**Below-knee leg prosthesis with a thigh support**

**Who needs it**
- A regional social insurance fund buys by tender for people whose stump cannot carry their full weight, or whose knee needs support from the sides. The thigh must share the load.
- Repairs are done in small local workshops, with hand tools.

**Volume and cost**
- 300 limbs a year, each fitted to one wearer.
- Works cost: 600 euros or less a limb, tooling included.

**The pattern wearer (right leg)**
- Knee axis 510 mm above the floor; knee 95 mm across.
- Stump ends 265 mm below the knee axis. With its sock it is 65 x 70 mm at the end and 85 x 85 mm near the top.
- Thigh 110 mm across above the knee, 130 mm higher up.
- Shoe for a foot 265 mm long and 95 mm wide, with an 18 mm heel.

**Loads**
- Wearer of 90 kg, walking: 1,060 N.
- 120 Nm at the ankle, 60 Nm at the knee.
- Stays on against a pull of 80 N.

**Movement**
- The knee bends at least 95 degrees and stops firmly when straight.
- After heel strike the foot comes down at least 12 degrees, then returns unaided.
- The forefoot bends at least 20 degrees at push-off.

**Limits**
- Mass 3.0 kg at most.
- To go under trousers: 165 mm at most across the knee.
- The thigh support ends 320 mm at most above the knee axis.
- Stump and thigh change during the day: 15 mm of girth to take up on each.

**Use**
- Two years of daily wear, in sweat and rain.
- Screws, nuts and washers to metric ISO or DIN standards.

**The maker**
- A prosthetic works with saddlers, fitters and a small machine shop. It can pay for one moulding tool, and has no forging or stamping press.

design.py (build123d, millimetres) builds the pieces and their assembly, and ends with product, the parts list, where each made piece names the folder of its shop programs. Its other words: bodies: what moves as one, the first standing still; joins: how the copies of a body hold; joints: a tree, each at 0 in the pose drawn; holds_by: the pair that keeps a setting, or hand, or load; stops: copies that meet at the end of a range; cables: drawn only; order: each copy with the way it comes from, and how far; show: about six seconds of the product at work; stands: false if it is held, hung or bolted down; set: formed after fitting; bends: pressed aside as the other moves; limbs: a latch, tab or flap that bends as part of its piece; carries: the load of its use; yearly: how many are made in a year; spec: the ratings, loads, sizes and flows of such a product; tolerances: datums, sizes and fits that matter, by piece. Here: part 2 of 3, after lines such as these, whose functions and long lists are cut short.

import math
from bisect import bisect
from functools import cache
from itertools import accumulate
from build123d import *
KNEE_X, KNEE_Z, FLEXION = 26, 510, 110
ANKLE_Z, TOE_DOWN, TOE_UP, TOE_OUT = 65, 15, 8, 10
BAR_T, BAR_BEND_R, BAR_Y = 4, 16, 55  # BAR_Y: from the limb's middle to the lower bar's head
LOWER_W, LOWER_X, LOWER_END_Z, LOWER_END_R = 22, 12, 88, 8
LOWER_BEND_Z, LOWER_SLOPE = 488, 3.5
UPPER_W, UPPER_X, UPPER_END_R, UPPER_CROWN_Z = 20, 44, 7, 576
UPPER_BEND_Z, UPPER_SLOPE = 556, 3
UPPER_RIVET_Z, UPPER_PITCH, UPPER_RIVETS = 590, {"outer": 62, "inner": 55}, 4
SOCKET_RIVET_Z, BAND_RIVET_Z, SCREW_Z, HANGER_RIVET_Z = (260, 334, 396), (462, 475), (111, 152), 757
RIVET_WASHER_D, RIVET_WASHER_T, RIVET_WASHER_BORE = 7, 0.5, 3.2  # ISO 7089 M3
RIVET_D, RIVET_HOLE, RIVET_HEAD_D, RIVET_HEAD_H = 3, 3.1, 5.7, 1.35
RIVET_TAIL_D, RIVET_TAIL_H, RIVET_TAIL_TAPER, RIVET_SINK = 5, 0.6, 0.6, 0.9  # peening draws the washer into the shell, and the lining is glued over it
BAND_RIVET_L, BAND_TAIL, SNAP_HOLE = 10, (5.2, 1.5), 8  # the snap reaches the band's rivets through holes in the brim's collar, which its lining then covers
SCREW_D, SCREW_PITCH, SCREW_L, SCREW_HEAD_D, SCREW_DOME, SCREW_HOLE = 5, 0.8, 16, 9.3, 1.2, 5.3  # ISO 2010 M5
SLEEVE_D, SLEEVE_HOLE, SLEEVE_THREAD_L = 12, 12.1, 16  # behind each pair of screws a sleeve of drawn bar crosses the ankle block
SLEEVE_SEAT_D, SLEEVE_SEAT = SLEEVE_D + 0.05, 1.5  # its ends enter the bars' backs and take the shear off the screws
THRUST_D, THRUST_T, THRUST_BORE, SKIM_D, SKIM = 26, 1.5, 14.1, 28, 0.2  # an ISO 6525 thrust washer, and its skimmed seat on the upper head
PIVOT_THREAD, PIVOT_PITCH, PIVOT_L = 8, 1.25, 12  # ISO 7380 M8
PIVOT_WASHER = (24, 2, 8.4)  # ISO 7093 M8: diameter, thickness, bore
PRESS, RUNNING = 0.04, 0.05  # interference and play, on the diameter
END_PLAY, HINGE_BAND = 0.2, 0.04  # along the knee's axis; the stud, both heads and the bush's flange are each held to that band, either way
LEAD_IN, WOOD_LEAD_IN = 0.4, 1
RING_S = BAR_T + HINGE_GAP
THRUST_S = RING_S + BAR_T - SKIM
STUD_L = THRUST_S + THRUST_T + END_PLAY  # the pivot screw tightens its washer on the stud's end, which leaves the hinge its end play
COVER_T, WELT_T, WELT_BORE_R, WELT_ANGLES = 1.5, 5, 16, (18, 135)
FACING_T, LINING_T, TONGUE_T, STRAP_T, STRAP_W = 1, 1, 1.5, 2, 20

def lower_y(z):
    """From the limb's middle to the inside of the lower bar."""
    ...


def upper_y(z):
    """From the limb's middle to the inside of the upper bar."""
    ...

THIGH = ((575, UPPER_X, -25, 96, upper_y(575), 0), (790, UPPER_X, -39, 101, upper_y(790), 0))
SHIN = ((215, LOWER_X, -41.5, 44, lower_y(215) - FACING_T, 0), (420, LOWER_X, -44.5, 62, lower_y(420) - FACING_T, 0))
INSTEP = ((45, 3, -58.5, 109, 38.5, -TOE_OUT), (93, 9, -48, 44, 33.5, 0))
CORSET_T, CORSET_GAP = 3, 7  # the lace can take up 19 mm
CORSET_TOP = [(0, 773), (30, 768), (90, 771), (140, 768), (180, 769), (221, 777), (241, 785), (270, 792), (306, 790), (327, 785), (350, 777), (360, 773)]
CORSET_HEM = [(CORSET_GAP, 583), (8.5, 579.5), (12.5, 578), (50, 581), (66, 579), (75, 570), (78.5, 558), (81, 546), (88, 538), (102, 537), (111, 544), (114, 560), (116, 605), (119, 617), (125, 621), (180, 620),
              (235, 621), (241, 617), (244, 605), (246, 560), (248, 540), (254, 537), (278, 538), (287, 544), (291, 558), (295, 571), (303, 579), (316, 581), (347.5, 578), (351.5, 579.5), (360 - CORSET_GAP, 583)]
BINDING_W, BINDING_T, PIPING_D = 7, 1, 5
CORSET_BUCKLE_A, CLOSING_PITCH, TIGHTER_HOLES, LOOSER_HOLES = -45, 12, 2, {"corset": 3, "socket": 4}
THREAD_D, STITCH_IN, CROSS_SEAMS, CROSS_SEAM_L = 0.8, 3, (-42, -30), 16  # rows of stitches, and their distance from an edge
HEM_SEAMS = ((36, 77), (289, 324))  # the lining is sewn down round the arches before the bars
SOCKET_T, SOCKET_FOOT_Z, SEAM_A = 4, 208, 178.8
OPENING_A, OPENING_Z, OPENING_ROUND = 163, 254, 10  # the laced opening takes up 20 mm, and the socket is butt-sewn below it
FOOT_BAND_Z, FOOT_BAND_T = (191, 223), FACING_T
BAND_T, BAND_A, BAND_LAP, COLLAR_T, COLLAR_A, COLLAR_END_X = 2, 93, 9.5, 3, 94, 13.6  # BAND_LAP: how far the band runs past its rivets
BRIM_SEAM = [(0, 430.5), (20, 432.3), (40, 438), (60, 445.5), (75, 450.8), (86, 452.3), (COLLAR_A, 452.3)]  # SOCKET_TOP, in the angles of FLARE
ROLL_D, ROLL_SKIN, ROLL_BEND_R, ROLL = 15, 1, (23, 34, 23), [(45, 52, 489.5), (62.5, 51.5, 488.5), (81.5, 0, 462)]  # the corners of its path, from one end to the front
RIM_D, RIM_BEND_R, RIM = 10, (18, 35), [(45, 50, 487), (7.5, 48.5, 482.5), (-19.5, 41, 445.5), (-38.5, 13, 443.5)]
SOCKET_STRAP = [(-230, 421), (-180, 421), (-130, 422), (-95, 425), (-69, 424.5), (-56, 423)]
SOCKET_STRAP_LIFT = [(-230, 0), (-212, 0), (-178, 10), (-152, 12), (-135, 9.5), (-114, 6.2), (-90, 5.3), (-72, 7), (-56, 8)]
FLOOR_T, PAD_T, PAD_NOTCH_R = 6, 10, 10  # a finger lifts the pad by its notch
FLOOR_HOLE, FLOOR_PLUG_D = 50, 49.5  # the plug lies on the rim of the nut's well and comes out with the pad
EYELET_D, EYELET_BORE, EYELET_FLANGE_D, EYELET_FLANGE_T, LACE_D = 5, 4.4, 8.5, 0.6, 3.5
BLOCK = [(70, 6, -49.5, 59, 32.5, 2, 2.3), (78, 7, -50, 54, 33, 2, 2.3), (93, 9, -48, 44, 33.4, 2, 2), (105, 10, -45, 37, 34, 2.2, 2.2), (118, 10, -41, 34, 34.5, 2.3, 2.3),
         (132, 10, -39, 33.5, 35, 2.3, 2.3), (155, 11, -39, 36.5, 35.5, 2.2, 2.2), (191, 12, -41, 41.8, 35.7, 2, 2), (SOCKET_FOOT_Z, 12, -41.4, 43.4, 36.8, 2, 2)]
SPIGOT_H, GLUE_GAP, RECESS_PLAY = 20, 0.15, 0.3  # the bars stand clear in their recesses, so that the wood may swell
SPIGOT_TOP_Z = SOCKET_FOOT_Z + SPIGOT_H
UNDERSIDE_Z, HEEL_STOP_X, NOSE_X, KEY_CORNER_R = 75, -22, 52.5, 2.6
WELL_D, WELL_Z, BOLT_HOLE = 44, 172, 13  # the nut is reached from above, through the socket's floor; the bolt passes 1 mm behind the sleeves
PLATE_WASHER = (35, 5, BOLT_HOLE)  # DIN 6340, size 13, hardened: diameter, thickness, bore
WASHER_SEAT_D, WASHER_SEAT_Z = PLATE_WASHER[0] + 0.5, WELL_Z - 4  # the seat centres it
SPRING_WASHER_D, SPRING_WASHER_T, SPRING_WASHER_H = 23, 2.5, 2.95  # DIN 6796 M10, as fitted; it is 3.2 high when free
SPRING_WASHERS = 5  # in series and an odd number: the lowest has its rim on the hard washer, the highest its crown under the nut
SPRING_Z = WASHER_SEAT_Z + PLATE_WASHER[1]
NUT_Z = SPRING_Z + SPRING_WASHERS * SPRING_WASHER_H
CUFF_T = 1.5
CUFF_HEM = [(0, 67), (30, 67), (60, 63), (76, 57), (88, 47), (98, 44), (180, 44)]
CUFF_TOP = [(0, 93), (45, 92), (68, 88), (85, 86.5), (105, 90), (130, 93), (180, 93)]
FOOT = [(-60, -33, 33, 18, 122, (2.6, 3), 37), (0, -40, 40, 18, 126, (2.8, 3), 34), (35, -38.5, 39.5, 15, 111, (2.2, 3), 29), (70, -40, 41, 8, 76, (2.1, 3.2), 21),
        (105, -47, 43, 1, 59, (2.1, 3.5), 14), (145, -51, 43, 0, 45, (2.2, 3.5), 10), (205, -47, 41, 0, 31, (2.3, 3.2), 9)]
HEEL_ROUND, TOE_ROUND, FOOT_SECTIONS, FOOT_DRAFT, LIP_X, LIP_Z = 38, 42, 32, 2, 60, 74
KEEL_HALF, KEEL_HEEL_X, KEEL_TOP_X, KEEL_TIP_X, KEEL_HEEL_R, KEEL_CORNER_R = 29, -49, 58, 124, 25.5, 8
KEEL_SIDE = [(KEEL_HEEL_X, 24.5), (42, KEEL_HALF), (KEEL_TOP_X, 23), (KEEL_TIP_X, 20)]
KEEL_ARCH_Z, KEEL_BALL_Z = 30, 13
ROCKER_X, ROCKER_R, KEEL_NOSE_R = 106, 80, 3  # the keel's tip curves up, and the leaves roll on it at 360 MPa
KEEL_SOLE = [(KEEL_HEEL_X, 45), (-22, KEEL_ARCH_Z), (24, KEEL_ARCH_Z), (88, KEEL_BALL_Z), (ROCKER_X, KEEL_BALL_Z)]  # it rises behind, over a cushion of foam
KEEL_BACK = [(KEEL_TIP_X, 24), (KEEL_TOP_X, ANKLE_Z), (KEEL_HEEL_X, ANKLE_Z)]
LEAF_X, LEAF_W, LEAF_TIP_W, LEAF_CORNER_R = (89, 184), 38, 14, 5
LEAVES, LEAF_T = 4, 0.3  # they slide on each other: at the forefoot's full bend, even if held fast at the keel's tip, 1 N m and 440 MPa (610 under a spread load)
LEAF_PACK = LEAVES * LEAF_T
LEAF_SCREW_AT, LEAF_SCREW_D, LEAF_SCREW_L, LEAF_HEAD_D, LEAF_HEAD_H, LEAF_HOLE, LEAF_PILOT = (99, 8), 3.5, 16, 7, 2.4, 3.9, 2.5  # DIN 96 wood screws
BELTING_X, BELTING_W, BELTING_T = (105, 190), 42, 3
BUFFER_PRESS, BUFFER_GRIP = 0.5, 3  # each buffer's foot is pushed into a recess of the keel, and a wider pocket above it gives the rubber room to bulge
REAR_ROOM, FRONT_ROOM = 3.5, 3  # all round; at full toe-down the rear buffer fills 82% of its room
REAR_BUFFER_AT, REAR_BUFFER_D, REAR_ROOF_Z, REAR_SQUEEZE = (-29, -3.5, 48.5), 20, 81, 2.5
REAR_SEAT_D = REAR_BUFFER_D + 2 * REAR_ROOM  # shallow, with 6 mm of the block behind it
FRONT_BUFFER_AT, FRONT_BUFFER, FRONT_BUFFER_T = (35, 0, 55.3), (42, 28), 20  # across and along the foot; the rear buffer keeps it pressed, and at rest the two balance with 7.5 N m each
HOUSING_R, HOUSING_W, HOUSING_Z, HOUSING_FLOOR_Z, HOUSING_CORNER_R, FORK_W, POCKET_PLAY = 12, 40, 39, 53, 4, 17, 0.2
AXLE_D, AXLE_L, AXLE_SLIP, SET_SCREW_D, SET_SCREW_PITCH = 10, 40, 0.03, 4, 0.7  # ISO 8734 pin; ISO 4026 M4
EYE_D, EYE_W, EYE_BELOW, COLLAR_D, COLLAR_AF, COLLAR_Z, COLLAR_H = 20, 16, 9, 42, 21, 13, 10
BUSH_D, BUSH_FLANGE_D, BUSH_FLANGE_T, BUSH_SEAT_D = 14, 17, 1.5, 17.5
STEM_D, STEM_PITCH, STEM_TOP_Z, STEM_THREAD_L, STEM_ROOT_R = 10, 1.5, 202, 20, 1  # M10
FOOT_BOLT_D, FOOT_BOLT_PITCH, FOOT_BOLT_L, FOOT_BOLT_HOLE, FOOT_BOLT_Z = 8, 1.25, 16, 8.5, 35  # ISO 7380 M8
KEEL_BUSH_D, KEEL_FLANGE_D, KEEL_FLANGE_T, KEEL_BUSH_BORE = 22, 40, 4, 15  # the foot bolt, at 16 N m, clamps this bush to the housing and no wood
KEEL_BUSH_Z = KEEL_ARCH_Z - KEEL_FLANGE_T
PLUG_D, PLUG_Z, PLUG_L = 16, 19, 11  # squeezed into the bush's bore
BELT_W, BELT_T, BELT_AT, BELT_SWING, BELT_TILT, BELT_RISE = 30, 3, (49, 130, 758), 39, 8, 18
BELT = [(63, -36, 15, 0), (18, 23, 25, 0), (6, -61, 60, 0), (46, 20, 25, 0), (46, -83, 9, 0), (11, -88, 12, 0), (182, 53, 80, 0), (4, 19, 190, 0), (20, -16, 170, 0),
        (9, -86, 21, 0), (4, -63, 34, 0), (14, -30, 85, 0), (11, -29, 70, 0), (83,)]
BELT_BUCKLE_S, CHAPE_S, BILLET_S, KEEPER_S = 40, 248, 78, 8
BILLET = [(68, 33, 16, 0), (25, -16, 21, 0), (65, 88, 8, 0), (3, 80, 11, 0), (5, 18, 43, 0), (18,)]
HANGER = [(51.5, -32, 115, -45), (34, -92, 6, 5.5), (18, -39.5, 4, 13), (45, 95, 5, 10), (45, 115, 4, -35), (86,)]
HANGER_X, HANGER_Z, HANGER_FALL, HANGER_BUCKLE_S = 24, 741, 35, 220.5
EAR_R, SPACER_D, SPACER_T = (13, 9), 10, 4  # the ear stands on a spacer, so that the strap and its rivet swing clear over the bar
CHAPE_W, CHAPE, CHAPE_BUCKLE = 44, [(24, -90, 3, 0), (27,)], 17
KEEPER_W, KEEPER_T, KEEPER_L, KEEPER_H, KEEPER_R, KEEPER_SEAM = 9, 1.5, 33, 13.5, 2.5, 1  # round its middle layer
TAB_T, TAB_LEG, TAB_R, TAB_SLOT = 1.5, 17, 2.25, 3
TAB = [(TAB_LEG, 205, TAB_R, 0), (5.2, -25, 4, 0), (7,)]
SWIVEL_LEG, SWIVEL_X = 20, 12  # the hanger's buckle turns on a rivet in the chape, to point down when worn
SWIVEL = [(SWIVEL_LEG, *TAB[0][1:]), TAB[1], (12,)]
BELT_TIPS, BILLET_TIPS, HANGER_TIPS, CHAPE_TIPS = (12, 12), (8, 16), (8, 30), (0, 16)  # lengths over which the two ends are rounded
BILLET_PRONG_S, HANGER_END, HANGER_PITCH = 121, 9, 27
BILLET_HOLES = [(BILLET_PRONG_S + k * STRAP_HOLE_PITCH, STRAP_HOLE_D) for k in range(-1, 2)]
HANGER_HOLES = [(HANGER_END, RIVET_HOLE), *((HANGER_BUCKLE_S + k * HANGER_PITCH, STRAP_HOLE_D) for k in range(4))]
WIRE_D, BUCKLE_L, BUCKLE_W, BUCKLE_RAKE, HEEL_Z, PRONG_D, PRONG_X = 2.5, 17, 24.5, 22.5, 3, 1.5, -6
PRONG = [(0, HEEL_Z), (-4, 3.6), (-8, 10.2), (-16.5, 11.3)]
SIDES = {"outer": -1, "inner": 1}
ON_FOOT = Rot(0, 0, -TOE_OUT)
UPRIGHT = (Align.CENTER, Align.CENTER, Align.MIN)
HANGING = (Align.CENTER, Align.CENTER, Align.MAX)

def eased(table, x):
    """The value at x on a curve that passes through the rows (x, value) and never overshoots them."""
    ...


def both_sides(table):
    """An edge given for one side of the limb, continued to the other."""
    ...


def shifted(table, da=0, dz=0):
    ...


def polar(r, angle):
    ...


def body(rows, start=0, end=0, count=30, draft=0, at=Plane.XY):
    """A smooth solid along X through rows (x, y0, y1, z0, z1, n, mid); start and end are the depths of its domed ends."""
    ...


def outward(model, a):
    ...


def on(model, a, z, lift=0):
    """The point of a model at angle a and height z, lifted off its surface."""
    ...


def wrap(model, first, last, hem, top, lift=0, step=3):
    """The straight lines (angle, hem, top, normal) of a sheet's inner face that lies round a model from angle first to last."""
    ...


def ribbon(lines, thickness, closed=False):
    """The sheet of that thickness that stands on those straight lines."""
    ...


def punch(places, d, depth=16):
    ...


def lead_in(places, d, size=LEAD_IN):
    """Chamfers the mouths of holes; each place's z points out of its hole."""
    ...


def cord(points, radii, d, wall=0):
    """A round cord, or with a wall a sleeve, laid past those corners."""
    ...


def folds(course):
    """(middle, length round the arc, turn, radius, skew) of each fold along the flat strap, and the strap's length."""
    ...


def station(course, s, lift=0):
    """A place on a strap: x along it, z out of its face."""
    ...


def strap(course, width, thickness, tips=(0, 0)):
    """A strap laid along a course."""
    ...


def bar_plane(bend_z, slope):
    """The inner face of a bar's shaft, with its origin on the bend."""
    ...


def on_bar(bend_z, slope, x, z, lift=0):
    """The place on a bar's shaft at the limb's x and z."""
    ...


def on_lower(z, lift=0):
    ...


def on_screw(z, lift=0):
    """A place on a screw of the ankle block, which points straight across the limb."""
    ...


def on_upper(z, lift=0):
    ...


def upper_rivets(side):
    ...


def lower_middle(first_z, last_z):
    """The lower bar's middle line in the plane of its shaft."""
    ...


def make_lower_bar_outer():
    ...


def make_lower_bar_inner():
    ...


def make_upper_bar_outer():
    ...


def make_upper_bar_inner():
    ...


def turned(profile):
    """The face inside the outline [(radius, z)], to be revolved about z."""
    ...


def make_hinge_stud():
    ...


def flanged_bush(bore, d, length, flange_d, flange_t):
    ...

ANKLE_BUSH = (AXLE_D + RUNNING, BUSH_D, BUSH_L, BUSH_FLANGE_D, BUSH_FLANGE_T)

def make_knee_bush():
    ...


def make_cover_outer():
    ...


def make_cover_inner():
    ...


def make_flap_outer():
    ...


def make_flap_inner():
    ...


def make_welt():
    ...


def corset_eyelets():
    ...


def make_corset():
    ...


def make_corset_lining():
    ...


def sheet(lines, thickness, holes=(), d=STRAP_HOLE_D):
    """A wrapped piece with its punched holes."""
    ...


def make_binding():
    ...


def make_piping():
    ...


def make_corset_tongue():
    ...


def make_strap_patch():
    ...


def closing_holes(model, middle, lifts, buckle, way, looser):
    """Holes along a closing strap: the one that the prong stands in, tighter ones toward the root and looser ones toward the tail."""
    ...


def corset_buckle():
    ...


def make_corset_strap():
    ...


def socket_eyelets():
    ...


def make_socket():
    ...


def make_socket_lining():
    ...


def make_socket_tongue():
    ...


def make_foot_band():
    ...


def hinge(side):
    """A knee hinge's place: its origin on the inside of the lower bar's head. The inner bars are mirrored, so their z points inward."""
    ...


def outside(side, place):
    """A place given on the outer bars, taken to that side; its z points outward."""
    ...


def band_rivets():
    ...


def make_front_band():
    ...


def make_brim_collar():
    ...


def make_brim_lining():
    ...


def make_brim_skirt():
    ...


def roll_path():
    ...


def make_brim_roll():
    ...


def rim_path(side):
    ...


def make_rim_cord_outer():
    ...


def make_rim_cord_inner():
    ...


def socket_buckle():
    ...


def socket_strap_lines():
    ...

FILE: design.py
def make_socket_strap():
    return sheet(socket_strap_lines(), STRAP_T, closing_holes(SHIN, SOCKET_STRAP, SOCKET_STRAP_LIFT, socket_buckle(), 1, LOOSER_HOLES["socket"]))


def make_facing():
    with BuildPart() as facing:
        with BuildSketch():
            trace(lower_middle(FOOT_BAND_Z[1] + 0.5, BRIM_SEAM[-1][1] - 4), LOWER_W)
            with Locations(*(bar_plane(LOWER_BEND_Z, LOWER_SLOPE).to_local_coords(on_lower(z).position) for z in SOCKET_RIVET_Z)):
                Circle(RIVET_HOLE / 2, mode=Mode.SUBTRACT)
        extrude(amount=FACING_T / 2, both=True)
    return facing.part


def socket_bore(z, inset):
    """The outline inside the socket at that height."""
    with BuildSketch() as bore:
        with BuildLine():
            Spline(*((p.X, p.Y) for a in range(0, 360, 10) for p in [on(SHIN, a, z, -inset)]), periodic=True)
        make_face()
    return bore.sketch


def make_socket_floor():
    with BuildPart() as floor:
        extrude(socket_bore(SPIGOT_TOP_Z, SOCKET_T + GLUE_GAP), amount=FLOOR_T)
        punch([Pos(0, 0)], FLOOR_HOLE)
    return floor.part


def make_floor_plug():
    return disc(FLOOR_PLUG_D, FLOOR_T)


def make_end_pad():
    with BuildPart() as pad:
        extrude(socket_bore(SPIGOT_TOP_Z + FLOOR_T, SOCKET_T + LINING_T), amount=PAD_T)
        punch([Pos(pad.part.bounding_box().max.X, 0)], 2 * PAD_NOTCH_R, 3 * PAD_T)
    return pad.part


# ======== Ankle and foot
def column(rows, count=2):
    """A smooth upright solid through rows like the ankle block's."""
    return body([(z, -half, half, rear, front, (before, behind), x) for z, x, rear, front, half, behind, before in rows], count=count, at=Plane((0, 0, 0), x_dir=(0, 0, 1), z_dir=(1, 0, 0)))


def spigot_row(z):
    """The spigot follows the socket's cone."""
    rear, front, side = (on(SHIN, a, z, -SOCKET_T - GLUE_GAP) for a in (180, 0, 90))
    return z, LOWER_X, rear.X, front.X, side.Y, 2, 2


def sleeve_length(z):
    return 2 * (lower_y(z) + SLEEVE_SEAT)


def sleeve_place(z):
    """The middle of a sleeve; its z points across the limb."""
    return Pos(LOWER_X, 0, z) * Rot(90, 0, 0)


def bar_recess():
    """The floor of the outer bar's recess."""
    with BuildSketch() as recess:
        with Locations((0, -RECESS_PLAY)):
            RectangleRounded(LOWER_W + 2 * RECESS_PLAY, SOCKET_FOOT_Z - LOWER_END_Z, LOWER_END_R, align=(Align.CENTER, Align.MIN))
    return hinge("outer") * on_lower(LOWER_END_Z, -RECESS_PLAY) * recess.sketch


@cache
def block_form():
    return column(BLOCK, 20)


def block_underside(reach=70):
    """(x, z) along the foot: the bevel behind and the nose meet the keel at the ends of the ankle's range; the flat between them bears on the front buffer."""
    down, up = math.tan(math.radians(TOE_DOWN)), math.tan(math.radians(TOE_UP))
    return [(-reach, ANKLE_Z + reach * down), (HEEL_STOP_X, ANKLE_Z - HEEL_STOP_X * down), (HEEL_STOP_X, UNDERSIDE_Z), (NOSE_X, UNDERSIDE_Z), (NOSE_X, ANKLE_Z + NOSE_X * up), (reach, ANKLE_Z + reach * up)]


def block_pocket():
    """Room for the housing's cheeks; its flanks key the T-bolt's collar."""
    with BuildSketch() as pocket:
        RectangleRounded(COLLAR_AF + POCKET_PLAY, COLLAR_D + POCKET_PLAY, KEY_CORNER_R)
    return pocket.sketch


def make_ankle_block():
    reach = 80
    with BuildPart() as block:
        add(block_form())
        add(column([spigot_row(SOCKET_FOOT_Z), spigot_row(SPIGOT_TOP_Z)]))
        with BuildSketch(Plane.XZ.rotated((0, 0, -TOE_OUT))):
            Polygon(*block_underside()[::-1], (-reach, 0), (reach, 0), align=None)
        extrude(amount=reach, both=True, mode=Mode.SUBTRACT)
        extrude(ON_FOOT * Pos(0, 0, ANKLE_Z + COLLAR_Z + COLLAR_H) * block_pocket(), amount=-reach, mode=Mode.SUBTRACT)
        with Locations(ON_FOOT * Pos(*REAR_BUFFER_AT[:2], REAR_ROOF_Z)):
            Cylinder(REAR_SEAT_D / 2, reach, align=HANGING, mode=Mode.SUBTRACT)
        for d, z in ((BOLT_HOLE, 0), (WASHER_SEAT_D, WASHER_SEAT_Z), (WELL_D, WELL_Z)):
            with Locations((0, 0, z)):
                Cylinder(d / 2, KNEE_Z, align=UPRIGHT, mode=Mode.SUBTRACT)
        recess = extrude(bar_recess(), amount=3 * BAR_T, mode=Mode.PRIVATE)
        add([recess, recess.mirror(Plane.XZ)], mode=Mode.SUBTRACT)
        punch([sleeve_place(z) for z in SCREW_Z], SLEEVE_HOLE, reach)
    return block.part


def sleeve_profile(z):
    r, end = SLEEVE_D / 2, sleeve_length(z) / 2
    return [(r - LEAD_IN, end), (r, end - LEAD_IN), (r, LEAD_IN - end), (r - LEAD_IN, -end)]


def cross_sleeve(z):
    end = sleeve_length(z) / 2
    with BuildPart() as sleeve:
        revolve(turned([(0, end), *sleeve_profile(z), (0, -end)]), Axis.Z)
        punch([Pos(0, 0)], SCREW_D - SCREW_PITCH, 3 * end)
        punch([Pos(0, 0, way * end) for way in (-1, 1)], SCREW_D, 2 * SLEEVE_THREAD_L)
    return sleeve.part


def make_lower_sleeve():
    return cross_sleeve(SCREW_Z[0])


def make_upper_sleeve():
    return cross_sleeve(SCREW_Z[1])


def cuff_lines(top=None, seam=SEAM_A):
    return wrap(INSTEP, -seam - TOE_OUT, seam - TOE_OUT, shifted(both_sides(CUFF_HEM), -TOE_OUT), top or both_sides(CUFF_TOP + [(200, CUFF_TOP[-1][1])])[1:])


def make_cuff():
    return sheet(cuff_lines(), CUFF_T)


@cache
def foot_form():
    """The foot as the mould gives it, with the keel in it."""
    with BuildPart() as form:
        add(body(FOOT, HEEL_ROUND, TOE_ROUND, count=FOOT_SECTIONS, draft=FOOT_DRAFT))
        with BuildSketch(Plane.XZ):
            Polygon((-100, ANKLE_Z), (LIP_X - 1, ANKLE_Z), (LIP_X, LIP_Z), (100, LIP_Z), (100, 200), (-100, 200), align=None)
        extrude(amount=100, both=True, mode=Mode.SUBTRACT)
        add(ON_FOOT.inverse() * ribbon(cuff_lines(LIP_Z + 6, 180), 20, closed=True), mode=Mode.SUBTRACT)
        with Locations((0, 0, KEEL_BUSH_Z)):
            Cone(PLUG_D / 2 + 1, PLUG_D / 2, KEEL_BUSH_Z, align=HANGING, mode=Mode.SUBTRACT)
    return form.part


def keel_plan():
    with BuildSketch() as plan:
        Polygon(*((x, -y) for x, y in KEEL_SIDE), *KEEL_SIDE[::-1], align=None)
        fillet(plan.vertices().group_by(Axis.X)[0], KEEL_HEEL_R)
        fillet(plan.vertices().group_by(Axis.X)[-1], KEEL_CORNER_R)
        fillet(plan.vertices().filter_by(lambda v: 0 < v.X < KEEL_TOP_X + 1), KEEL_HALF)
    return plan.sketch


def keel_profile():
    nose = (KEEL_TIP_X, KEEL_BALL_Z + ROCKER_R - math.sqrt(ROCKER_R ** 2 - (KEEL_TIP_X - ROCKER_X) ** 2))
    with BuildSketch() as profile:
        with BuildLine():
            Polyline(nose, *KEEL_BACK, *KEEL_SOLE)
            TangentArc(KEEL_SOLE[-1], nose, tangent=(1, 0))
        make_face()
        fillet(profile.vertices().sort_by_distance(nose)[0], KEEL_NOSE_R)
    return profile.sketch


def taped_profile():
    """The keel as it goes into the mould: tape round its tip keeps the foam out of the wedge over the leaves. The tape is left out"""
    with BuildSketch() as profile:
        Polygon(*KEEL_SOLE[:-1], (KEEL_TIP_X, KEEL_BALL_Z), *KEEL_BACK, align=None)
    return profile.sketch


def keel_form(profile):
    with BuildPart() as form:
        extrude(keel_plan(), amount=ANKLE_Z)
        extrude(Plane.XZ * profile, amount=2 * KEEL_HALF, both=True, mode=Mode.INTERSECT)
    return form.part


def keel_pocket():
    with BuildSketch() as pocket:
        RectangleRounded(2 * HOUSING_R + POCKET_PLAY, HOUSING_W + POCKET_PLAY, HOUSING_CORNER_R)
    return pocket.sketch


def buffer_plans(rear_room=0, front_room=0):
    """The outlines of the rear and the front buffer, each about its own middle and with that much room all round."""
    with BuildSketch() as rear:
        Circle(REAR_BUFFER_D / 2 + rear_room)
    with BuildSketch() as front:
        SlotOverall(*(size + 2 * front_room for size in FRONT_BUFFER), rotation=90)
    return rear.sketch, front.sketch


def buffer_floors(rooms, above=0):
    return [Pos(*at) * Pos(0, 0, above) * plan for at, plan in zip((REAR_BUFFER_AT, FRONT_BUFFER_AT), buffer_plans(*rooms))]


def keel_pockets():
    """The floors of the housing's pocket and of the buffers' pockets."""
    return [Pos(0, 0, HOUSING_Z) * keel_pocket(), *buffer_floors((REAR_ROOM, FRONT_ROOM), BUFFER_GRIP)]


def keel_recesses():
    """The floors of the recesses that grip the buffers' feet."""
    return buffer_floors([-BUFFER_PRESS / 2] * 2)


def leaf_screws(z=0):
    return [Pos(LEAF_SCREW_AT[0], way * LEAF_SCREW_AT[1], z) for way in (-1, 1)]


def make_keel():
    with BuildPart() as keel:
        add(keel_form(keel_profile()))
        for floor in keel_pockets() + keel_recesses():
            extrude(floor, amount=ANKLE_Z, mode=Mode.SUBTRACT)
        chamfer([edge for face in keel.faces().filter_by(Plane.XY) for wire in face.inner_wires() for edge in wire.edges()], WOOD_LEAD_IN / 2)
        punch([Pos(0, 0, HOUSING_Z)], KEEL_BUSH_D + 2 * RUNNING, 2 * (HOUSING_Z - KEEL_BUSH_Z))
        punch(leaf_screws(KEEL_BALL_Z), LEAF_PILOT, 2 * LEAF_SCREW_L)
    return keel.part


def keel_bush_profile():
    r, flange = KEEL_BUSH_D / 2, KEEL_FLANGE_D / 2
    top = HOUSING_Z - KEEL_BUSH_Z
    return [(r - LEAD_IN, top), (r, top - LEAD_IN), (r, KEEL_FLANGE_T), (flange, KEEL_FLANGE_T), (flange, 0)]


def make_keel_bush():
    with BuildPart() as bush:
        revolve(turned([(0, HOUSING_Z - KEEL_BUSH_Z), *keel_bush_profile(), (0, 0)]), Axis.Z)
        punch([Pos(0, 0)], KEEL_BUSH_BORE, 2 * (FOOT_BOLT_Z - KEEL_BUSH_Z))
        punch([Pos(0, 0)], FOOT_BOLT_HOLE, ANKLE_Z)
        lead_in([Rot(180, 0, 0)], KEEL_BUSH_BORE)
    return bush.part


def leaf_plan():
    side = [(LEAF_X[0], LEAF_W / 2), (KEEL_TIP_X, LEAF_W / 2), (LEAF_X[1], LEAF_TIP_W / 2)]
    with BuildSketch() as plan:
        Polygon(*((x, -y) for x, y in side), *side[::-1], align=None)
        fillet(plan.vertices(), LEAF_CORNER_R)
    return plan.sketch


def make_toe_leaf():
    with BuildPart() as leaf:
        extrude(leaf_plan(), amount=LEAF_T)
        punch(leaf_screws(), LEAF_HOLE)
    return leaf.part


def make_toe_belting():
    with BuildPart() as belting:
        with BuildSketch():
            RectangleRounded(BELTING_X[1] - BELTING_X[0], BELTING_W, KEEL_CORNER_R, align=(Align.MIN, Align.CENTER))
        extrude(amount=BELTING_T)
    return belting.part


LEAF_Z = KEEL_BALL_Z - LEAF_PACK
BELTING_AT = Pos(BELTING_X[0], 0, LEAF_Z - BELTING_T)


def foot_inserts():
    """What the foam closes round: the keel, the flange of its bush, the leaves, their screws' heads and the belting."""
    return [keel_form(taped_profile()), Pos(0, 0, KEEL_BUSH_Z) * disc(KEEL_FLANGE_D, KEEL_FLANGE_T), extrude(Pos(0, 0, LEAF_Z) * leaf_plan(), amount=LEAF_PACK, mode=Mode.PRIVATE),
            *(place * Rot(180, 0, 0) * button(LEAF_HEAD_D, LEAF_HEAD_H) for place in leaf_screws(LEAF_Z)), BELTING_AT * make_toe_belting()]


def make_foot():
    with BuildPart() as foot:
        add(foot_form())
        for insert in foot_inserts():
            add(insert, mode=Mode.SUBTRACT)
    return foot.part


def disc(d, height, bore=0):
    with BuildPart() as part:
        Cylinder(d / 2, height, align=UPRIGHT)
        if bore:
            punch([Pos(0, 0)], bore, 3 * height)
    return part.part


def make_sole_plug():
    return disc(PLUG_D, PLUG_L)


REAR_BUFFER_L = REAR_ROOF_Z - REAR_BUFFER_AT[2] + REAR_SQUEEZE


def make_rear_buffer():
    return disc(REAR_BUFFER_D, REAR_BUFFER_L)


def make_front_buffer():
    with BuildPart() as buffer:
        extrude(buffer_plans()[1], amount=FRONT_BUFFER_T)
    return buffer.part


def housing_plan():
    with BuildSketch() as plan:
        RectangleRounded(2 * HOUSING_R, HOUSING_W, HOUSING_CORNER_R)
    return plan.sketch


def make_pivot_housing():
    """Drawn about the ankle axis."""
    base, floor = HOUSING_Z - ANKLE_Z, HOUSING_FLOOR_Z - ANKLE_Z
    with BuildPart() as housing:
        extrude(Pos(0, 0, base) * housing_plan(), amount=HOUSING_R - base)
        with BuildSketch(Plane.XZ):
            Rectangle(4 * HOUSING_R, 2 * HOUSING_R, align=(Align.CENTER, Align.MIN))
            Circle(HOUSING_R, mode=Mode.SUBTRACT)
        extrude(amount=HOUSING_W, both=True, mode=Mode.SUBTRACT)
        with Locations((0, 0, floor)):
            Box(4 * HOUSING_R, FORK_W, 4 * HOUSING_R, align=UPRIGHT, mode=Mode.SUBTRACT)
        punch([Rot(90, 0, 0)], BUSH_D, 2 * HOUSING_W)
        cheeks = [Rot(way * 90, 0, 0) * Pos(0, 0, HOUSING_W / 2) for way in (-1, 1)]
        punch(cheeks, BUSH_SEAT_D, 2 * BUSH_FLANGE_T)
        lead_in([cheek * Pos(0, 0, -BUSH_FLANGE_T) for cheek in cheeks], BUSH_D)
        punch([Pos(0, 0, base)], FOOT_BOLT_D, 3 * (floor - base))
        lead_in([Pos(0, 0, base) * Rot(180, 0, 0)], FOOT_BOLT_D)
    return housing.part


def make_ankle_bush():
    return flanged_bush(*ANKLE_BUSH)


def t_bolt_profile():
    r, eye, collar, top, seat = STEM_D / 2, EYE_D / 2, COLLAR_D / 2, STEM_TOP_Z - ANKLE_Z, COLLAR_Z + COLLAR_H
    return [(r - 1, top), (r, top - 1), (r, seat), (collar, seat), (collar, COLLAR_Z), (eye, COLLAR_Z), (eye, 1 - EYE_BELOW), (eye - 1, -EYE_BELOW)]


def make_t_bolt():
    """Drawn about the ankle axis; the axle, slid through its eye and locked from below, is the bar of the T."""
    with BuildPart() as bolt:
        revolve(turned([(0, STEM_TOP_Z - ANKLE_Z), *t_bolt_profile(), (0, -EYE_BELOW)]), Axis.Z)
        fillet(bolt.edges().filter_by(GeomType.CIRCLE).filter_by_position(Axis.Z, COLLAR_Z + 1, COLLAR_Z + COLLAR_H + 1).sort_by(SortBy.RADIUS)[0], STEM_ROOT_R)
        with Locations(*((0, way * (EYE_W + EYE_D) / 2, COLLAR_Z) for way in (-1, 1))):
            Box(EYE_D, EYE_D, COLLAR_D, align=HANGING, mode=Mode.SUBTRACT)
        with Locations(*((way * (COLLAR_AF + EYE_D) / 2, 0, COLLAR_Z) for way in (-1, 1))):
            Box(EYE_D, COLLAR_D, COLLAR_D, mode=Mode.SUBTRACT)
        punch([Rot(90, 0, 0)], AXLE_D + AXLE_SLIP, COLLAR_D)
        lead_in([Rot(-90, 0, 0) * Pos(0, 0, EYE_W / 2)], AXLE_D + AXLE_SLIP)
        punch([Pos(0, 0, -EYE_BELOW)], SET_SCREW_D, 2 * EYE_BELOW)
    return bolt.part


# ======== Belt and suspension
def folded_tab(course, rivets=()):
    """A tab folded round a buckle's heel bar, with a slot for the prong."""
    with BuildPart() as tab:
        add(strap(course, STRAP_W, TAB_T))
        with Locations((course[0][0], 0, TAB_R)):
            Box(3 * TAB_R, TAB_SLOT, 4 * TAB_R, align=(Align.MIN, Align.CENTER, Align.CENTER), mode=Mode.SUBTRACT)
        if rivets:
            punch(rivets, RIVET_HOLE)
    return tab.part


def make_buckle_tab():
    return folded_tab(TAB)


def make_swivel_tab():
    return folded_tab(SWIVEL, [Pos(SWIVEL_LEG - SWIVEL_X, 0)])


def tab_at(leg):
    return Pos(leg, 0, TAB_T / 2) * Rot(0, 0, 180)


def make_belt():
    with BuildPart() as belt:
        add(strap(BELT, BELT_W, BELT_T, BELT_TIPS))
    return belt.part


def holed_strap(course, tips, holes):
    with BuildPart() as piece:
        add(strap(course, STRAP_W, STRAP_T, tips))
        for s, d in holes:
            punch([station(course, s)], d, 2 * STRAP_T)
    return piece.part

def make_billet():
    return holed_strap(BILLET, BILLET_TIPS, BILLET_HOLES)


def make_hanger_strap():
    return holed_strap(HANGER, HANGER_TIPS, HANGER_HOLES)


def on_chape():
    """The place of the hanger's buckle."""
    return station(CHAPE, folds(CHAPE)[1] - CHAPE_BUCKLE, STRAP_T / 2) * Rot(0, 0, 90)


def make_chape():
    with BuildPart() as chape:
        add(strap(CHAPE, CHAPE_W, STRAP_T, CHAPE_TIPS))
        punch([on_chape() * Pos(SWIVEL_X, 0)], RIVET_HOLE)
    return chape.part


def make_keeper():
    with BuildPart() as keeper:
        with BuildSketch(Plane.XZ):
            with Locations((-KEEPER_SEAM / 2, KEEPER_H / 2)):
                RectangleRounded(KEEPER_L + KEEPER_T, KEEPER_H + KEEPER_T, KEEPER_R + KEEPER_T / 2)
                RectangleRounded(KEEPER_L - KEEPER_T, KEEPER_H - KEEPER_T, KEEPER_R - KEEPER_T / 2, mode=Mode.SUBTRACT)
            Rectangle(KEEPER_SEAM, 2 * KEEPER_T, align=(Align.MAX, Align.CENTER), mode=Mode.SUBTRACT)
        extrude(amount=KEEPER_W / 2, both=True)
    return keeper.part


def on_shaft(x, z, lift):
    """A place on the outer upper bar's plane."""
    return hinge("outer") * Pos(0, 0, RING_S) * on_bar(UPPER_BEND_Z, UPPER_SLOPE, x, z, lift)


def make_hanger_ear():
    """Drawn about its rivet in the bar."""
    eye = (HANGER_X - UPPER_X, (HANGER_Z - HANGER_RIVET_Z) / math.cos(math.radians(UPPER_SLOPE)))
    with BuildPart() as ear:
        with BuildSketch():
            with Locations((-4, 0)):
                Circle(EAR_R[0])
            with Locations(eye):
                Circle(EAR_R[1])
            make_hull()
            with Locations((0, 0), eye):
                Circle(RIVET_HOLE / 2, mode=Mode.SUBTRACT)
        extrude(amount=STRAP_T)
    return ear.part


def belt_place():
    return Pos(*BELT_AT) * Rot(0, 0, BELT_SWING) * Rot(BELT_TILT, 0, 0) * Rot(0, BELT_RISE, 0) * Rot(0, 0, 180)


def on_belt(s, lift=0):
    return belt_place() * station(BELT, s, BELT_T / 2 + lift)


def billet_place():
    return on_belt(folds(BELT)[1] - BILLET_S, STRAP_T / 2)


def chape_place():
    return on_belt(CHAPE_S, STRAP_T / 2) * Rot(0, 0, 90) * Pos(BELT_W / 2 - CHAPE[0][0], 0)


def chape_buckle():
    return chape_place() * on_chape()


def hanger_place():
    return on_shaft(HANGER_X, HANGER_Z, BAR_T + SPACER_T - STRAP_T / 2) * Rot(0, 0, 180 + HANGER_FALL) * Pos(-HANGER_END, 0)


# ======== Bought parts
def make_buckle():
    with BuildPart() as buckle:
        raked = Plane(Pos(0, 0, HEEL_Z) * Rot(0, BUCKLE_RAKE, 0))
        with BuildLine(raked) as frame:
            FilletPolyline((0, BUCKLE_W / 2), (-BUCKLE_L, BUCKLE_W / 2), (-BUCKLE_L, -BUCKLE_W / 2), (0, -BUCKLE_W / 2), radius=2, close=True)
        with BuildSketch(Plane(frame.wire().position_at(0), z_dir=frame.wire().tangent_at(0))):
            Circle(WIRE_D / 2)
        sweep(path=frame.wire())
        add(cord([Vector(x, 0.01, z) for x, z in PRONG], (), PRONG_D))
    return buckle.part


def make_eyelet(grip):
    with BuildPart() as eyelet:
        with BuildSketch(Plane.XZ) as half:
            bore, barrel, flange, t = EYELET_BORE / 2, EYELET_D / 2, EYELET_FLANGE_D / 2, EYELET_FLANGE_T
            Polygon((bore, t), (bore, -grip - t), (flange, -grip - t), (flange, -grip), (barrel, -grip), (barrel, 0), (flange, 0), (flange, t), align=None)
            fillet(half.vertices().filter_by(lambda v: abs(v.Y + grip / 2) > (grip + t) / 2), t - 0.1)
        revolve(axis=Axis.Z)
    return eyelet.part


def button(d, height):
    """A round head on z = 0."""
    with BuildPart() as head:
        radius = (d * d / 4 + height * height) / (2 * height)
        with Locations((0, 0, height - radius)):
            Sphere(radius)
        split(bisect_by=Plane.XY)
    return head.part


def make_rivet(grip, tail_d=RIVET_TAIL_D, tail_h=RIVET_TAIL_H):
    with BuildPart() as rivet:
        Cylinder(RIVET_D / 2, grip, align=HANGING)
        add(button(RIVET_HEAD_D, RIVET_HEAD_H))
        with Locations((0, 0, -grip)):
            Cone(tail_d / 2 - RIVET_TAIL_TAPER, tail_d / 2, tail_h, align=HANGING)
    return rivet.part


def slot(z, width):
    """Cuts a driver's slot from z up."""
    with Locations((0, 0, z)):
        Box(4 * SCREW_D, width, SCREW_D, align=UPRIGHT, mode=Mode.SUBTRACT)


def make_block_screw():
    r, head = SCREW_D / 2, SCREW_HEAD_D / 2
    with BuildPart() as screw:
        revolve(turned([(0, 0), (head, 0), (r, r - head), (r, 0.5 - SCREW_L), (r - 0.5, -SCREW_L), (0, -SCREW_L)]), Axis.Z)
        add(button(SCREW_HEAD_D, SCREW_DOME))
        slot(-0.8, 1.2)
    return screw.part


def make_leaf_screw():
    r = LEAF_SCREW_D / 2
    with BuildPart() as screw:
        revolve(turned([(0, 0), (r, 0), (r, 1.2 * LEAF_SCREW_D - LEAF_SCREW_L), (0.15, -LEAF_SCREW_L), (0, -LEAF_SCREW_L)]), Axis.Z)
        add(button(LEAF_HEAD_D, LEAF_HEAD_H))
        slot(1, 0.8)
    return screw.part


def hexagon(across, z=0):
    with BuildSketch(Plane.XY.offset(z)) as sketch:
        RegularPolygon(across / 2, 6, major_radius=False)
    return sketch.sketch


def make_set_screw():
    r = SET_SCREW_D / 2
    with BuildPart() as screw:
        revolve(turned([(0, 0), (r, 0), (r, 0.5 - SET_SCREW_D), (r - 0.5, -SET_SCREW_D), (0, -SET_SCREW_D)]), Axis.Z)
        extrude(hexagon(2), amount=-1.5, mode=Mode.SUBTRACT)
    return screw.part


def make_spring_washer():
    bore, rim, rise = STEM_D / 2 + 0.25, SPRING_WASHER_D / 2, SPRING_WASHER_H - SPRING_WASHER_T
    with BuildPart() as washer:
        revolve(turned([(bore, rise), (rim - 1, 0), (rim, 0), (rim, SPRING_WASHER_T), (bore + 1, SPRING_WASHER_H), (bore, SPRING_WASHER_H)]), Axis.Z)
    return washer.part


def make_pin(d, length):
    with BuildPart() as pin:
        Cylinder(d / 2, length, align=UPRIGHT)
        chamfer(pin.edges().filter_by(GeomType.CIRCLE), d / 12)
    return pin.part


def make_button_screw(length):
    """ISO 7380 M8, for the foot and the knee's pivots."""
    with BuildPart() as bolt:
        revolve(turned([(0, 0), (7, 0), (7, 0.7), (6.3, 1.8), (4.8, 3.4), (3, 4.4), (0, 4.4)]), Axis.Z)
        Cylinder(FOOT_BOLT_D / 2, length, align=HANGING)
        extrude(hexagon(5, 4.4), amount=-2.6, mode=Mode.SUBTRACT)
    return bolt.part


def make_lock_nut():
    with BuildPart() as nut:
        extrude(hexagon(16), amount=8.4)
        Cylinder(7.5, 11.4, align=UPRIGHT)
        punch([Pos(0, 0)], STEM_D, 30)
    return nut.part


# ======== Laces and stitches
def lace(body, model, wall, middle, half, heights, hang):
    """A lace wound up an opening: out of an eyelet, over the gap to the next pair, in, and back behind the gap. A stop knot holds its lower end; the upper one is hitched to the last turn, and its loop and tail hang down."""
    way = []

    def through(a, z, lift, heading):
        way.append([body, tuple(on(model, middle + a, z, lift)), tuple(heading.normalized())])

    def cross(a, z, to_a, to_z, lift, shares):
        for share in shares:
            b, h = a + (to_a - a) * share, z + (to_z - z) * share
            through(b, h, lift, on(model, middle + b + (to_a - a) / 50, h + (to_z - z) / 50, lift) - on(model, middle + b, h, lift))

    over, behind, down = LACE_D / 2 + EYELET_FLANGE_T, -wall - LINING_T - EYELET_FLANGE_T - LACE_D / 2, Vector(0, 0, -1)
    through(half, heights[0] - 1.5 * LACE_D, over, -down)
    for z, above in zip(heights, [*heights[1:], None]):
        through(half, z, -wall / 2, -outward(model, middle + half))
        cross(half, z, -half, z, behind, (0.2, 0.5, 0.8))
        through(-half, z, -wall / 2, outward(model, middle - half))
        cross(-half, z, half, above or z, over, (0.14, 0.5, 0.86) if above else (0.2, 0.5))
    knot = way[-1][1]
    tails = [[[body, knot, tuple(outward(model, middle + side * 60))], *([body, tuple(on(model, middle + side * half * 0.7, heights[-1] - drop, over + LACE_D + 0.5)), tuple(down)] for drop in (9, hang))] for side in (-1, 1)]
    stop = [[body, tuple(on(model, middle + half, heights[0] - k * LACE_D, over + LACE_D / 2)), tuple(down)] for k in (1, 2.5)]
    return [{"d": d, "finish": "#efe6d8 fabric", "through": points} for d, points in ((1.5 * LACE_D, stop), *((LACE_D, points) for points in (way, *tails)))]


def stitches(body, model, marks, lift):
    """A row of stitches on a shell, through the marks (angle, z)."""
    points = [on(model, a, z, lift + THREAD_D / 4) for a, z in marks]
    headings = [(points[min(k + 1, len(points) - 1)] - points[max(k - 1, 0)]).normalized() for k in range(len(points))]
    return {"d": THREAD_D, "finish": "#c9a56c fabric", "through": [[body, tuple(point), tuple(heading)] for point, heading in zip(points, headings)]}


def hem_marks(first, last, count=12):
    """Marks (angle, z) that run STITCH_IN inside the corset's hem."""
    a_degree, marks = math.radians(upper_y(THIGH[0][0])), []
    for a in (first + (last - first) * k / count for k in range(count + 1)):
        lean = math.atan2(eased(CORSET_HEM, a + 1) - eased(CORSET_HEM, a - 1), 2 * a_degree)
        marks.append((a - STITCH_IN * math.sin(lean) / a_degree, eased(CORSET_HEM, a) + STITCH_IN * math.cos(lean)))
    return marks


def seams():
    """The stitches that show: along the corset's binding, across it beside the buckle, round the arches of its hem, and up the back of the socket."""
    angles = [CORSET_GAP + 1 + (358 - 2 * CORSET_GAP) * k / 40 for k in range(41)]
    return [stitches("thigh", THIGH, [(a, eased(CORSET_TOP, a) - BINDING_W + STITCH_IN) for a in angles], BINDING_T),
            *(stitches("thigh", THIGH, [(a, eased(CORSET_TOP, a + 360) - drop) for drop in (0, CROSS_SEAM_L)], BINDING_T) for a in CROSS_SEAMS),
            *(stitches("thigh", THIGH, hem_marks(*arch), 0) for arch in HEM_SEAMS),
            *(stitches("shank", SHIN, [(way * (SEAM_A - 2 * STITCH_IN), z) for z in (FOOT_BAND_Z[1], OPENING_Z - STITCH_IN)], 0) for way in (-1, 1))]


CORSET_GRIP, SOCKET_GRIP = CORSET_T + LINING_T, SOCKET_T + LINING_T
SHORT_GRIP, LONG_GRIP = (BAR_T + leather + RIVET_WASHER_T - RIVET_SINK for leather in (CORSET_T, FACING_T + SOCKET_T))
EAR_GRIP, SWIVEL_GRIP, BAND_GRIP = 2 * STRAP_T + 2 * RIVET_WASHER_T, 2 * TAB_T + STRAP_T + RIVET_WASHER_T, BAR_T + BAND_T
EAR_LIFT = BAR_T + SPACER_T + STRAP_T + RIVET_WASHER_T
HANGER_GRIP = SHORT_GRIP + EAR_LIFT - BAR_T
ANKLE = ON_FOOT * Pos(0, 0, ANKLE_Z)

if __name__ == "__main__":
    short_rivets = [outside(side, Pos(0, 0, RING_S) * on_upper(z, BAR_T)) for side in SIDES for z in upper_rivets(side)]
    long_rivets = [outside(side, on_lower(z, BAR_T)) for side in SIDES for z in SOCKET_RIVET_Z]
    hanger_rivet, ear_rivet, swivel_rivet = on_shaft(UPPER_X, HANGER_RIVET_Z, EAR_LIFT), on_shaft(HANGER_X, HANGER_Z, EAR_LIFT), chape_buckle() * Pos(SWIVEL_X, 0, 2 * TAB_T)
    grips = ((short_rivets, SHORT_GRIP), (long_rivets, LONG_GRIP), ([hanger_rivet], HANGER_GRIP), ([ear_rivet], EAR_GRIP), ([swivel_rivet], SWIVEL_GRIP), ([hanger_rivet, ear_rivet], RIVET_WASHER_T))
    washers = [place * Pos(0, 0, -grip) for places, grip in grips for place in places]
    buckles = [corset_buckle(), socket_buckle(), on_belt(BELT_BUCKLE_S), chape_buckle()]
    stud, knee_bush, thrust_washer = make_hinge_stud(), make_knee_bush(), disc(THRUST_D, THRUST_T, THRUST_BORE)
    pivot_washer, pivot = disc(*PIVOT_WASHER), make_button_screw(PIVOT_L)
    short_rivet, long_rivet, washer, screw = make_rivet(SHORT_GRIP), make_rivet(LONG_GRIP), disc(RIVET_WASHER_D, RIVET_WASHER_T, RIVET_WASHER_BORE), make_block_screw()
    corset_eyelet, socket_eyelet, buckle, tab = make_eyelet(CORSET_GRIP), make_eyelet(SOCKET_GRIP), make_buckle(), make_buckle_tab()
    bush, spring_washer, facing, welt, leaf_screw, band_rivet = make_ankle_bush(), make_spring_washer(), make_facing(), make_welt(), make_leaf_screw(), make_rivet(BAND_GRIP, *BAND_TAIL)
    leaf = make_toe_leaf()
    assembly = Compound(children=[
        ON_FOOT * make_foot(),  # Foot-1
        ON_FOOT * make_keel(),  # Keel-1
        Pos(0, 0, KEEL_BUSH_Z) * make_keel_bush(),  # Keel bush-1
        *[ON_FOOT * Pos(0, 0, KEEL_BALL_Z - k * LEAF_T) * leaf for k in range(1, LEAVES + 1)],  # Toe leaf
        *[ON_FOOT * place * Rot(180, 0, 0) * leaf_screw for place in leaf_screws(LEAF_Z)],  # Leaf screw
        ON_FOOT * BELTING_AT * make_toe_belting(),  # Toe belting-1
        Pos(0, 0, PLUG_Z) * make_sole_plug(),  # Sole plug-1
        Pos(0, 0, FOOT_BOLT_Z) * Rot(180, 0, 0) * make_button_screw(FOOT_BOLT_L),  # Foot bolt-1
        ANKLE * make_pivot_housing(),  # Pivot housing-1
        *[ANKLE * Rot(way * 90, 0, 0) * Pos(0, 0, BUSH_FLANGE_T - HOUSING_W / 2) * bush for way in (1, -1)],  # Ankle bush
        ANKLE * make_t_bolt(),  # T-bolt-1
        ANKLE * Rot(90, 0, 0) * Pos(0, 0, -AXLE_L / 2) * make_pin(AXLE_D, AXLE_L),  # Axle-1
        ANKLE * Pos(0, 0, -AXLE_D / 2 - SET_SCREW_D) * Rot(180, 0, 0) * make_set_screw(),  # Axle screw-1
        ON_FOOT * Pos(*REAR_BUFFER_AT) * make_rear_buffer(),  # Rear buffer-1
        ON_FOOT * Pos(*FRONT_BUFFER_AT) * make_front_buffer(),  # Front buffer-1
        Location() * make_cuff(),  # Cuff-1
        Location() * make_ankle_block(),  # Ankle block-1
        sleeve_place(SCREW_Z[0]) * make_lower_sleeve(),  # Lower sleeve-1
        sleeve_place(SCREW_Z[1]) * make_upper_sleeve(),  # Upper sleeve-1
        Pos(0, 0, WASHER_SEAT_Z) * disc(*PLATE_WASHER),  # Ankle washer-1
        *[Pos(0, 0, SPRING_Z + (k + k % 2) * SPRING_WASHER_H) * Rot(180 * (k % 2), 0, 0) * spring_washer for k in range(SPRING_WASHERS)],  # Spring washer
        Pos(0, 0, NUT_Z) * make_lock_nut(),  # Ankle nut-1
        Pos(0, 0, SPIGOT_TOP_Z) * make_socket_floor(),  # Socket floor-1
        Pos(0, 0, SPIGOT_TOP_Z) * make_floor_plug(),  # Floor plug-1
        Pos(0, 0, SPIGOT_TOP_Z + FLOOR_T) * make_end_pad(),  # End pad-1
        Location() * make_socket(),  # Socket-1
        Location() * make_socket_lining(),  # Socket lining-1
        Location() * make_socket_tongue(),  # Socket tongue-1
        Location() * make_foot_band(),  # Foot band-1
        *[outside(side, bar_plane(LOWER_BEND_Z, LOWER_SLOPE).location * Pos(0, 0, -FACING_T / 2)) * Rot(180 * (side == "inner"), 0, 0) * facing for side in SIDES],  # Bar facing
        Location() * make_front_band(),  # Front band-1
        Location() * make_brim_collar(),  # Brim collar-1
        Location() * make_brim_lining(),  # Brim lining-1
        Location() * make_brim_skirt(),  # Brim skirt-1
        Location() * make_brim_roll(),  # Brim roll-1
        Location() * cord(*roll_path(), ROLL_D - 2 * ROLL_SKIN),  # Roll core-1
        Location() * make_rim_cord_outer(),  # Outer rim cord-1
        Location() * cord(*rim_path("outer"), RIM_D - 2 * ROLL_SKIN),  # Outer rim core-1
        Location() * make_rim_cord_inner(),  # Inner rim cord-1
        Location() * cord(*rim_path("inner"), RIM_D - 2 * ROLL_SKIN),  # Inner rim core-1
        Location() * make_socket_strap(),  # Socket strap-1
        hinge("outer") * make_lower_bar_outer(),  # Outer lower bar-1
        hinge("inner") * make_lower_bar_inner(),  # Inner lower bar-1
        *[outside(side, on_screw(z, BAR_T)) * screw for side in SIDES for z in SCREW_Z],  # Block screw
        *[outside(side, Location()) * stud for side in SIDES],  # Hinge stud
        *[outside(side, Pos(0, 0, RING_S)) * knee_bush for side in SIDES],  # Knee bush
        *[outside(side, Pos(0, 0, THRUST_S)) * thrust_washer for side in SIDES],  # Thrust washer
        *[outside(side, Pos(0, 0, STUD_L)) * pivot_washer for side in SIDES],  # Pivot washer
        *[outside(side, Pos(0, 0, STUD_L + PIVOT_WASHER[1])) * pivot for side in SIDES],  # Pivot screw
        hinge("outer") * Pos(0, 0, RING_S) * make_upper_bar_outer(),  # Outer upper bar-1
        hinge("inner") * Pos(0, 0, -RING_S) * make_upper_bar_inner(),  # Inner upper bar-1
        hinge("outer") * Pos(0, 0, RING_S) * make_cover_outer(),  # Outer cover-1
        hinge("inner") * Pos(0, 0, -RING_S) * make_cover_inner(),  # Inner cover-1
        hinge("outer") * make_flap_outer(),  # Outer flap-1
        hinge("inner") * make_flap_inner(),  # Inner flap-1
        *[hinge(side) * Pos(0, 0, -WELT_T * (side == "inner")) * welt for side in SIDES],  # Cover welt
        Location() * make_corset(),  # Corset-1
        Location() * make_corset_lining(),  # Corset lining-1
        Location() * make_corset_tongue(),  # Corset tongue-1
        Location() * make_binding(),  # Binding-1
        Location() * make_piping(),  # Piping-1
        Location() * make_strap_patch(),  # Strap patch-1
        Location() * make_corset_strap(),  # Corset strap-1
        *[place * short_rivet for place in short_rivets],  # Short rivet
        *[place * long_rivet for place in long_rivets],  # Long rivet
        hanger_rivet * make_rivet(HANGER_GRIP),  # Hanger rivet-1
        ear_rivet * make_rivet(EAR_GRIP),  # Ear rivet-1
        swivel_rivet * make_rivet(SWIVEL_GRIP),  # Swivel rivet-1
        *[place * Pos(0, 0, BAR_T) * band_rivet for place in band_rivets()],  # Band rivet
        *[place * washer for place in washers],  # Rivet washer
        *[place * corset_eyelet for place in corset_eyelets()],  # Corset eyelet
        *[place * socket_eyelet for place in socket_eyelets()],  # Socket eyelet
        on_shaft(UPPER_X, HANGER_RIVET_Z, BAR_T) * disc(SPACER_D, SPACER_T, RIVET_WASHER_BORE),  # Ear spacer-1
        on_shaft(UPPER_X, HANGER_RIVET_Z, BAR_T + SPACER_T) * make_hanger_ear(),  # Hanger ear-1
        hanger_place() * make_hanger_strap(),  # Hanger strap-1
        belt_place() * make_belt(),  # Belt-1
        billet_place() * make_billet(),  # Billet-1
        chape_place() * make_chape(),  # Chape-1
        on_belt(KEEPER_S, -BELT_T - KEEPER_T / 2) * Rot(0, 0, 90) * Pos(KEEPER_SEAM / 2, 0) * make_keeper(),  # Keeper-1
        *[place * tab_at(TAB_LEG) * tab for place in buckles[:-1]],  # Buckle tab
        buckles[-1] * tab_at(SWIVEL_LEG) * make_swivel_tab(),  # Swivel tab-1
        *[place * buckle for place in buckles],  # Buckle
    ])


def copies(name, first, last):
    return [f"{name}-{k}" for k in range(first, last + 1)]


def made(name, material, finish, **more):
    return {name: {"folder": name.lower().replace(" ", "_").replace("-", "_"), "material": material, "finish": finish, **more}}


def thread(male, d, pitch, first, last):
    return {"male": male, "d": d, "pitch": pitch, "from": [0, 0, first], "to": [0, 0, last]}


def sleeve_threads(z):
    return [thread(False, SCREW_D, SCREW_PITCH, way * sleeve_length(z) / 2, way * (sleeve_length(z) / 2 - SLEEVE_THREAD_L)) for way in (-1, 1)]


def hinge_length(seat_r, face_r, z, d, *clocks):
    """A length in the knee hinge's stack, from the seat at z = 0 to the face at z, each at its radius; the diameter d centres the piece."""
    return {"datums": [[0, seat_r, 0], [0, d / 2, z / 2], *clocks], "features": [{"at": [0, face_r, z], "place": HINGE_BAND}]}


def head_thickness(side, thickness, bore, rivet):
    """A bar's head in that stack; the rivet's hole at the far end clocks the bar."""
    hand, wall = -SIDES[side], (rivet * Pos(RIVET_HOLE / 2, 0, BAR_T / 2)).position
    return hinge_length(THRUST_D / 2 - 1, THRUST_D / 2 - 1, hand * thickness, bore, [wall.X, wall.Y, hand * wall.Z])


def put(names, way, travel):
    return {"put": [names] if isinstance(names, str) else names, "from": list(way), "travel": travel}


def in_place(name, how):
    return {"put": [name], "in_place": how}


TAN, PALE, CREAM, BROWN, DARK = "#a85a18 leather", "#bd905a leather", "#e3d9c4 leather", "#7d4a2c leather", "#6e3416 leather"
BAR_METAL, UP, DOWN = "titanium Ti-6Al-4V", (0, 0, 1), (0, 0, -1)  # the bars' heads are coated with titanium nitride
ANKLE_AXIS = (*polar(1, 90 - TOE_OUT), 0)
SHORT_RIVETS, LONG_RIVETS, BAND_RIVETS = 2 * UPPER_RIVETS, 2 * len(SOCKET_RIVET_Z), 2 * len(BAND_RIVET_Z)
HANGER_WASHER, EAR_WASHER, SWIVEL_WASHER, *HEAD_WASHERS = copies("Rivet washer", SHORT_RIVETS + LONG_RIVETS + 1, SHORT_RIVETS + LONG_RIVETS + 5)
PADDING = {"Brim roll-1": "Roll core-1", "Outer rim cord-1": "Outer rim core-1", "Inner rim cord-1": "Inner rim core-1"}
TOE_LEAVES = copies("Toe leaf", 1, LEAVES)
SLEEVES = ["Lower sleeve-1", "Upper sleeve-1"]
TABS = [*copies("Buckle tab", 1, 3), "Swivel tab-1"]
COPPER_RIVET = {"bought": f"round-head copper rivet {RIVET_D} x 21, cut to length and peened", "material": "copper", "finish": "copper", "set": True}


def side_steps(k, side):
    """One side's bars and hinge, built on the bench."""
    out, name = (0, SIDES[side], 0), side.capitalize()
    inward = (0, -SIDES[side], 0)
    return {"group": side, "steps": [{"put": [f"{name} lower bar-1"]}, put(f"Hinge stud-{k}", inward, 20),
                                     {"group": f"{side} head", "steps": [{"put": [f"{name} upper bar-1"]}, put(f"Knee bush-{k}", inward, 10)]}, put(f"@{side} head", out, 20),
                                     put(f"Thrust washer-{k}", out, 10), put(f"Pivot washer-{k}", out, 10), put(f"Pivot screw-{k}", out, 20)]}


def shaft_normal(side, slope):
    return (0, SIDES[side] * math.cos(math.radians(slope)), -math.sin(math.radians(slope)))


def rivet_steps(kind, numbers, offset, way):
    return [put([f"Rivet washer-{n + offset}" for n in numbers], [-v for v in way], 5), put([f"{kind} rivet-{n}" for n in numbers], way, 15)]


def single_rivet_steps(rivet, washer, way, *under_head):
    return [put(washer, [-v for v in way], 5), *(put(name, way, 5) for name in under_head), put(rivet, way, 20)]


def padded_steps(sleeve, way):
    return [{"group": sleeve, "steps": [{"put": [PADDING[sleeve]]}, in_place(sleeve, "wound")]}, put(f"@{sleeve}", way, 60)]


def eyelet_steps(name, places):
    return [put(f"{name} eyelet-{k}", tuple(Plane(place).z_dir), 8) for k, place in enumerate(places, 1)]


def buckle_steps(k, place):
    return [{"group": f"buckle {k}", "steps": [{"put": [f"Buckle-{k}"]}, in_place(TABS[k - 1], "threaded")]}, put(f"@buckle {k}", tuple(Plane(place).z_dir), 15)]


product = {
    "name": "Below-knee prosthesis of leather and titanium bars",
    "yearly": 300,
    "pieces": {
        **made("Foot", "foam", "#b06e28 plastic"),
        **made("Keel", "beech", "beech"),
        **made("Keel bush", "aluminium 6061-T6", "aluminium"),
        **made("Toe leaf", "stainless spring steel 301", "stainless steel", flexible=True),
        **made("Toe belting", "rubber NR", "black rubber"),
        **made("Sole plug", "rubber NR", "#b06e28 rubber"),
        **made("Pivot housing", "aluminium 6061-T6", "aluminium"),
        **made("Ankle bush", "phosphor bronze", "bronze"),  # greased
        **made("T-bolt", "alloy steel 42CrMo4", "zinc steel"),
        **made("Rear buffer", "rubber NR", "black rubber"),  # 80 Shore A: about 45 N m at full toe-down, squeezed by a third
        **made("Front buffer", "rubber NR", "black rubber"),  # 80 Shore A: 110 N m at STANCE_UP, squeezed by a fifth, and 120 N m half a degree further
        **made("Cuff", "leather", PALE),
        **made("Ankle block", "beech", "#d6a988 paint"),
        **made("Lower sleeve", "stainless steel 303", "stainless steel", threads=sleeve_threads(SCREW_Z[0])),
        **made("Upper sleeve", "stainless steel 303", "stainless steel", threads=sleeve_threads(SCREW_Z[1])),
        **made("Socket floor", "plywood", "beech"),
        **made("Floor plug", "plywood", "beech"),
        **made("End pad", "felt", "#d8d0c0 felt"),
        **made("Socket", "leather", TAN),
        **made("Socket lining", "leather", PALE),
        **made("Socket tongue", "leather", BROWN),
        **made("Foot band", "leather", PALE),
        **made("Bar facing", "leather", TAN),
        **made("Front band", "mild steel S235", "#6a6262 steel"),
        **made("Brim collar", "leather", TAN),
        **made("Brim lining", "leather", PALE),
        **made("Brim skirt", "leather", PALE),
        **made("Brim roll", "leather", PALE),
        **made("Outer rim cord", "leather", PALE),
        **made("Inner rim cord", "leather", PALE),
        **made("Socket strap", "leather", CREAM),
        **made("Outer lower bar", BAR_METAL, "#6a6262 steel"),
        **made("Inner lower bar", BAR_METAL, "#6a6262 steel"),
        **made("Outer upper bar", BAR_METAL, "#6a6262 steel"),
        **made("Inner upper bar", BAR_METAL, "#6a6262 steel"),
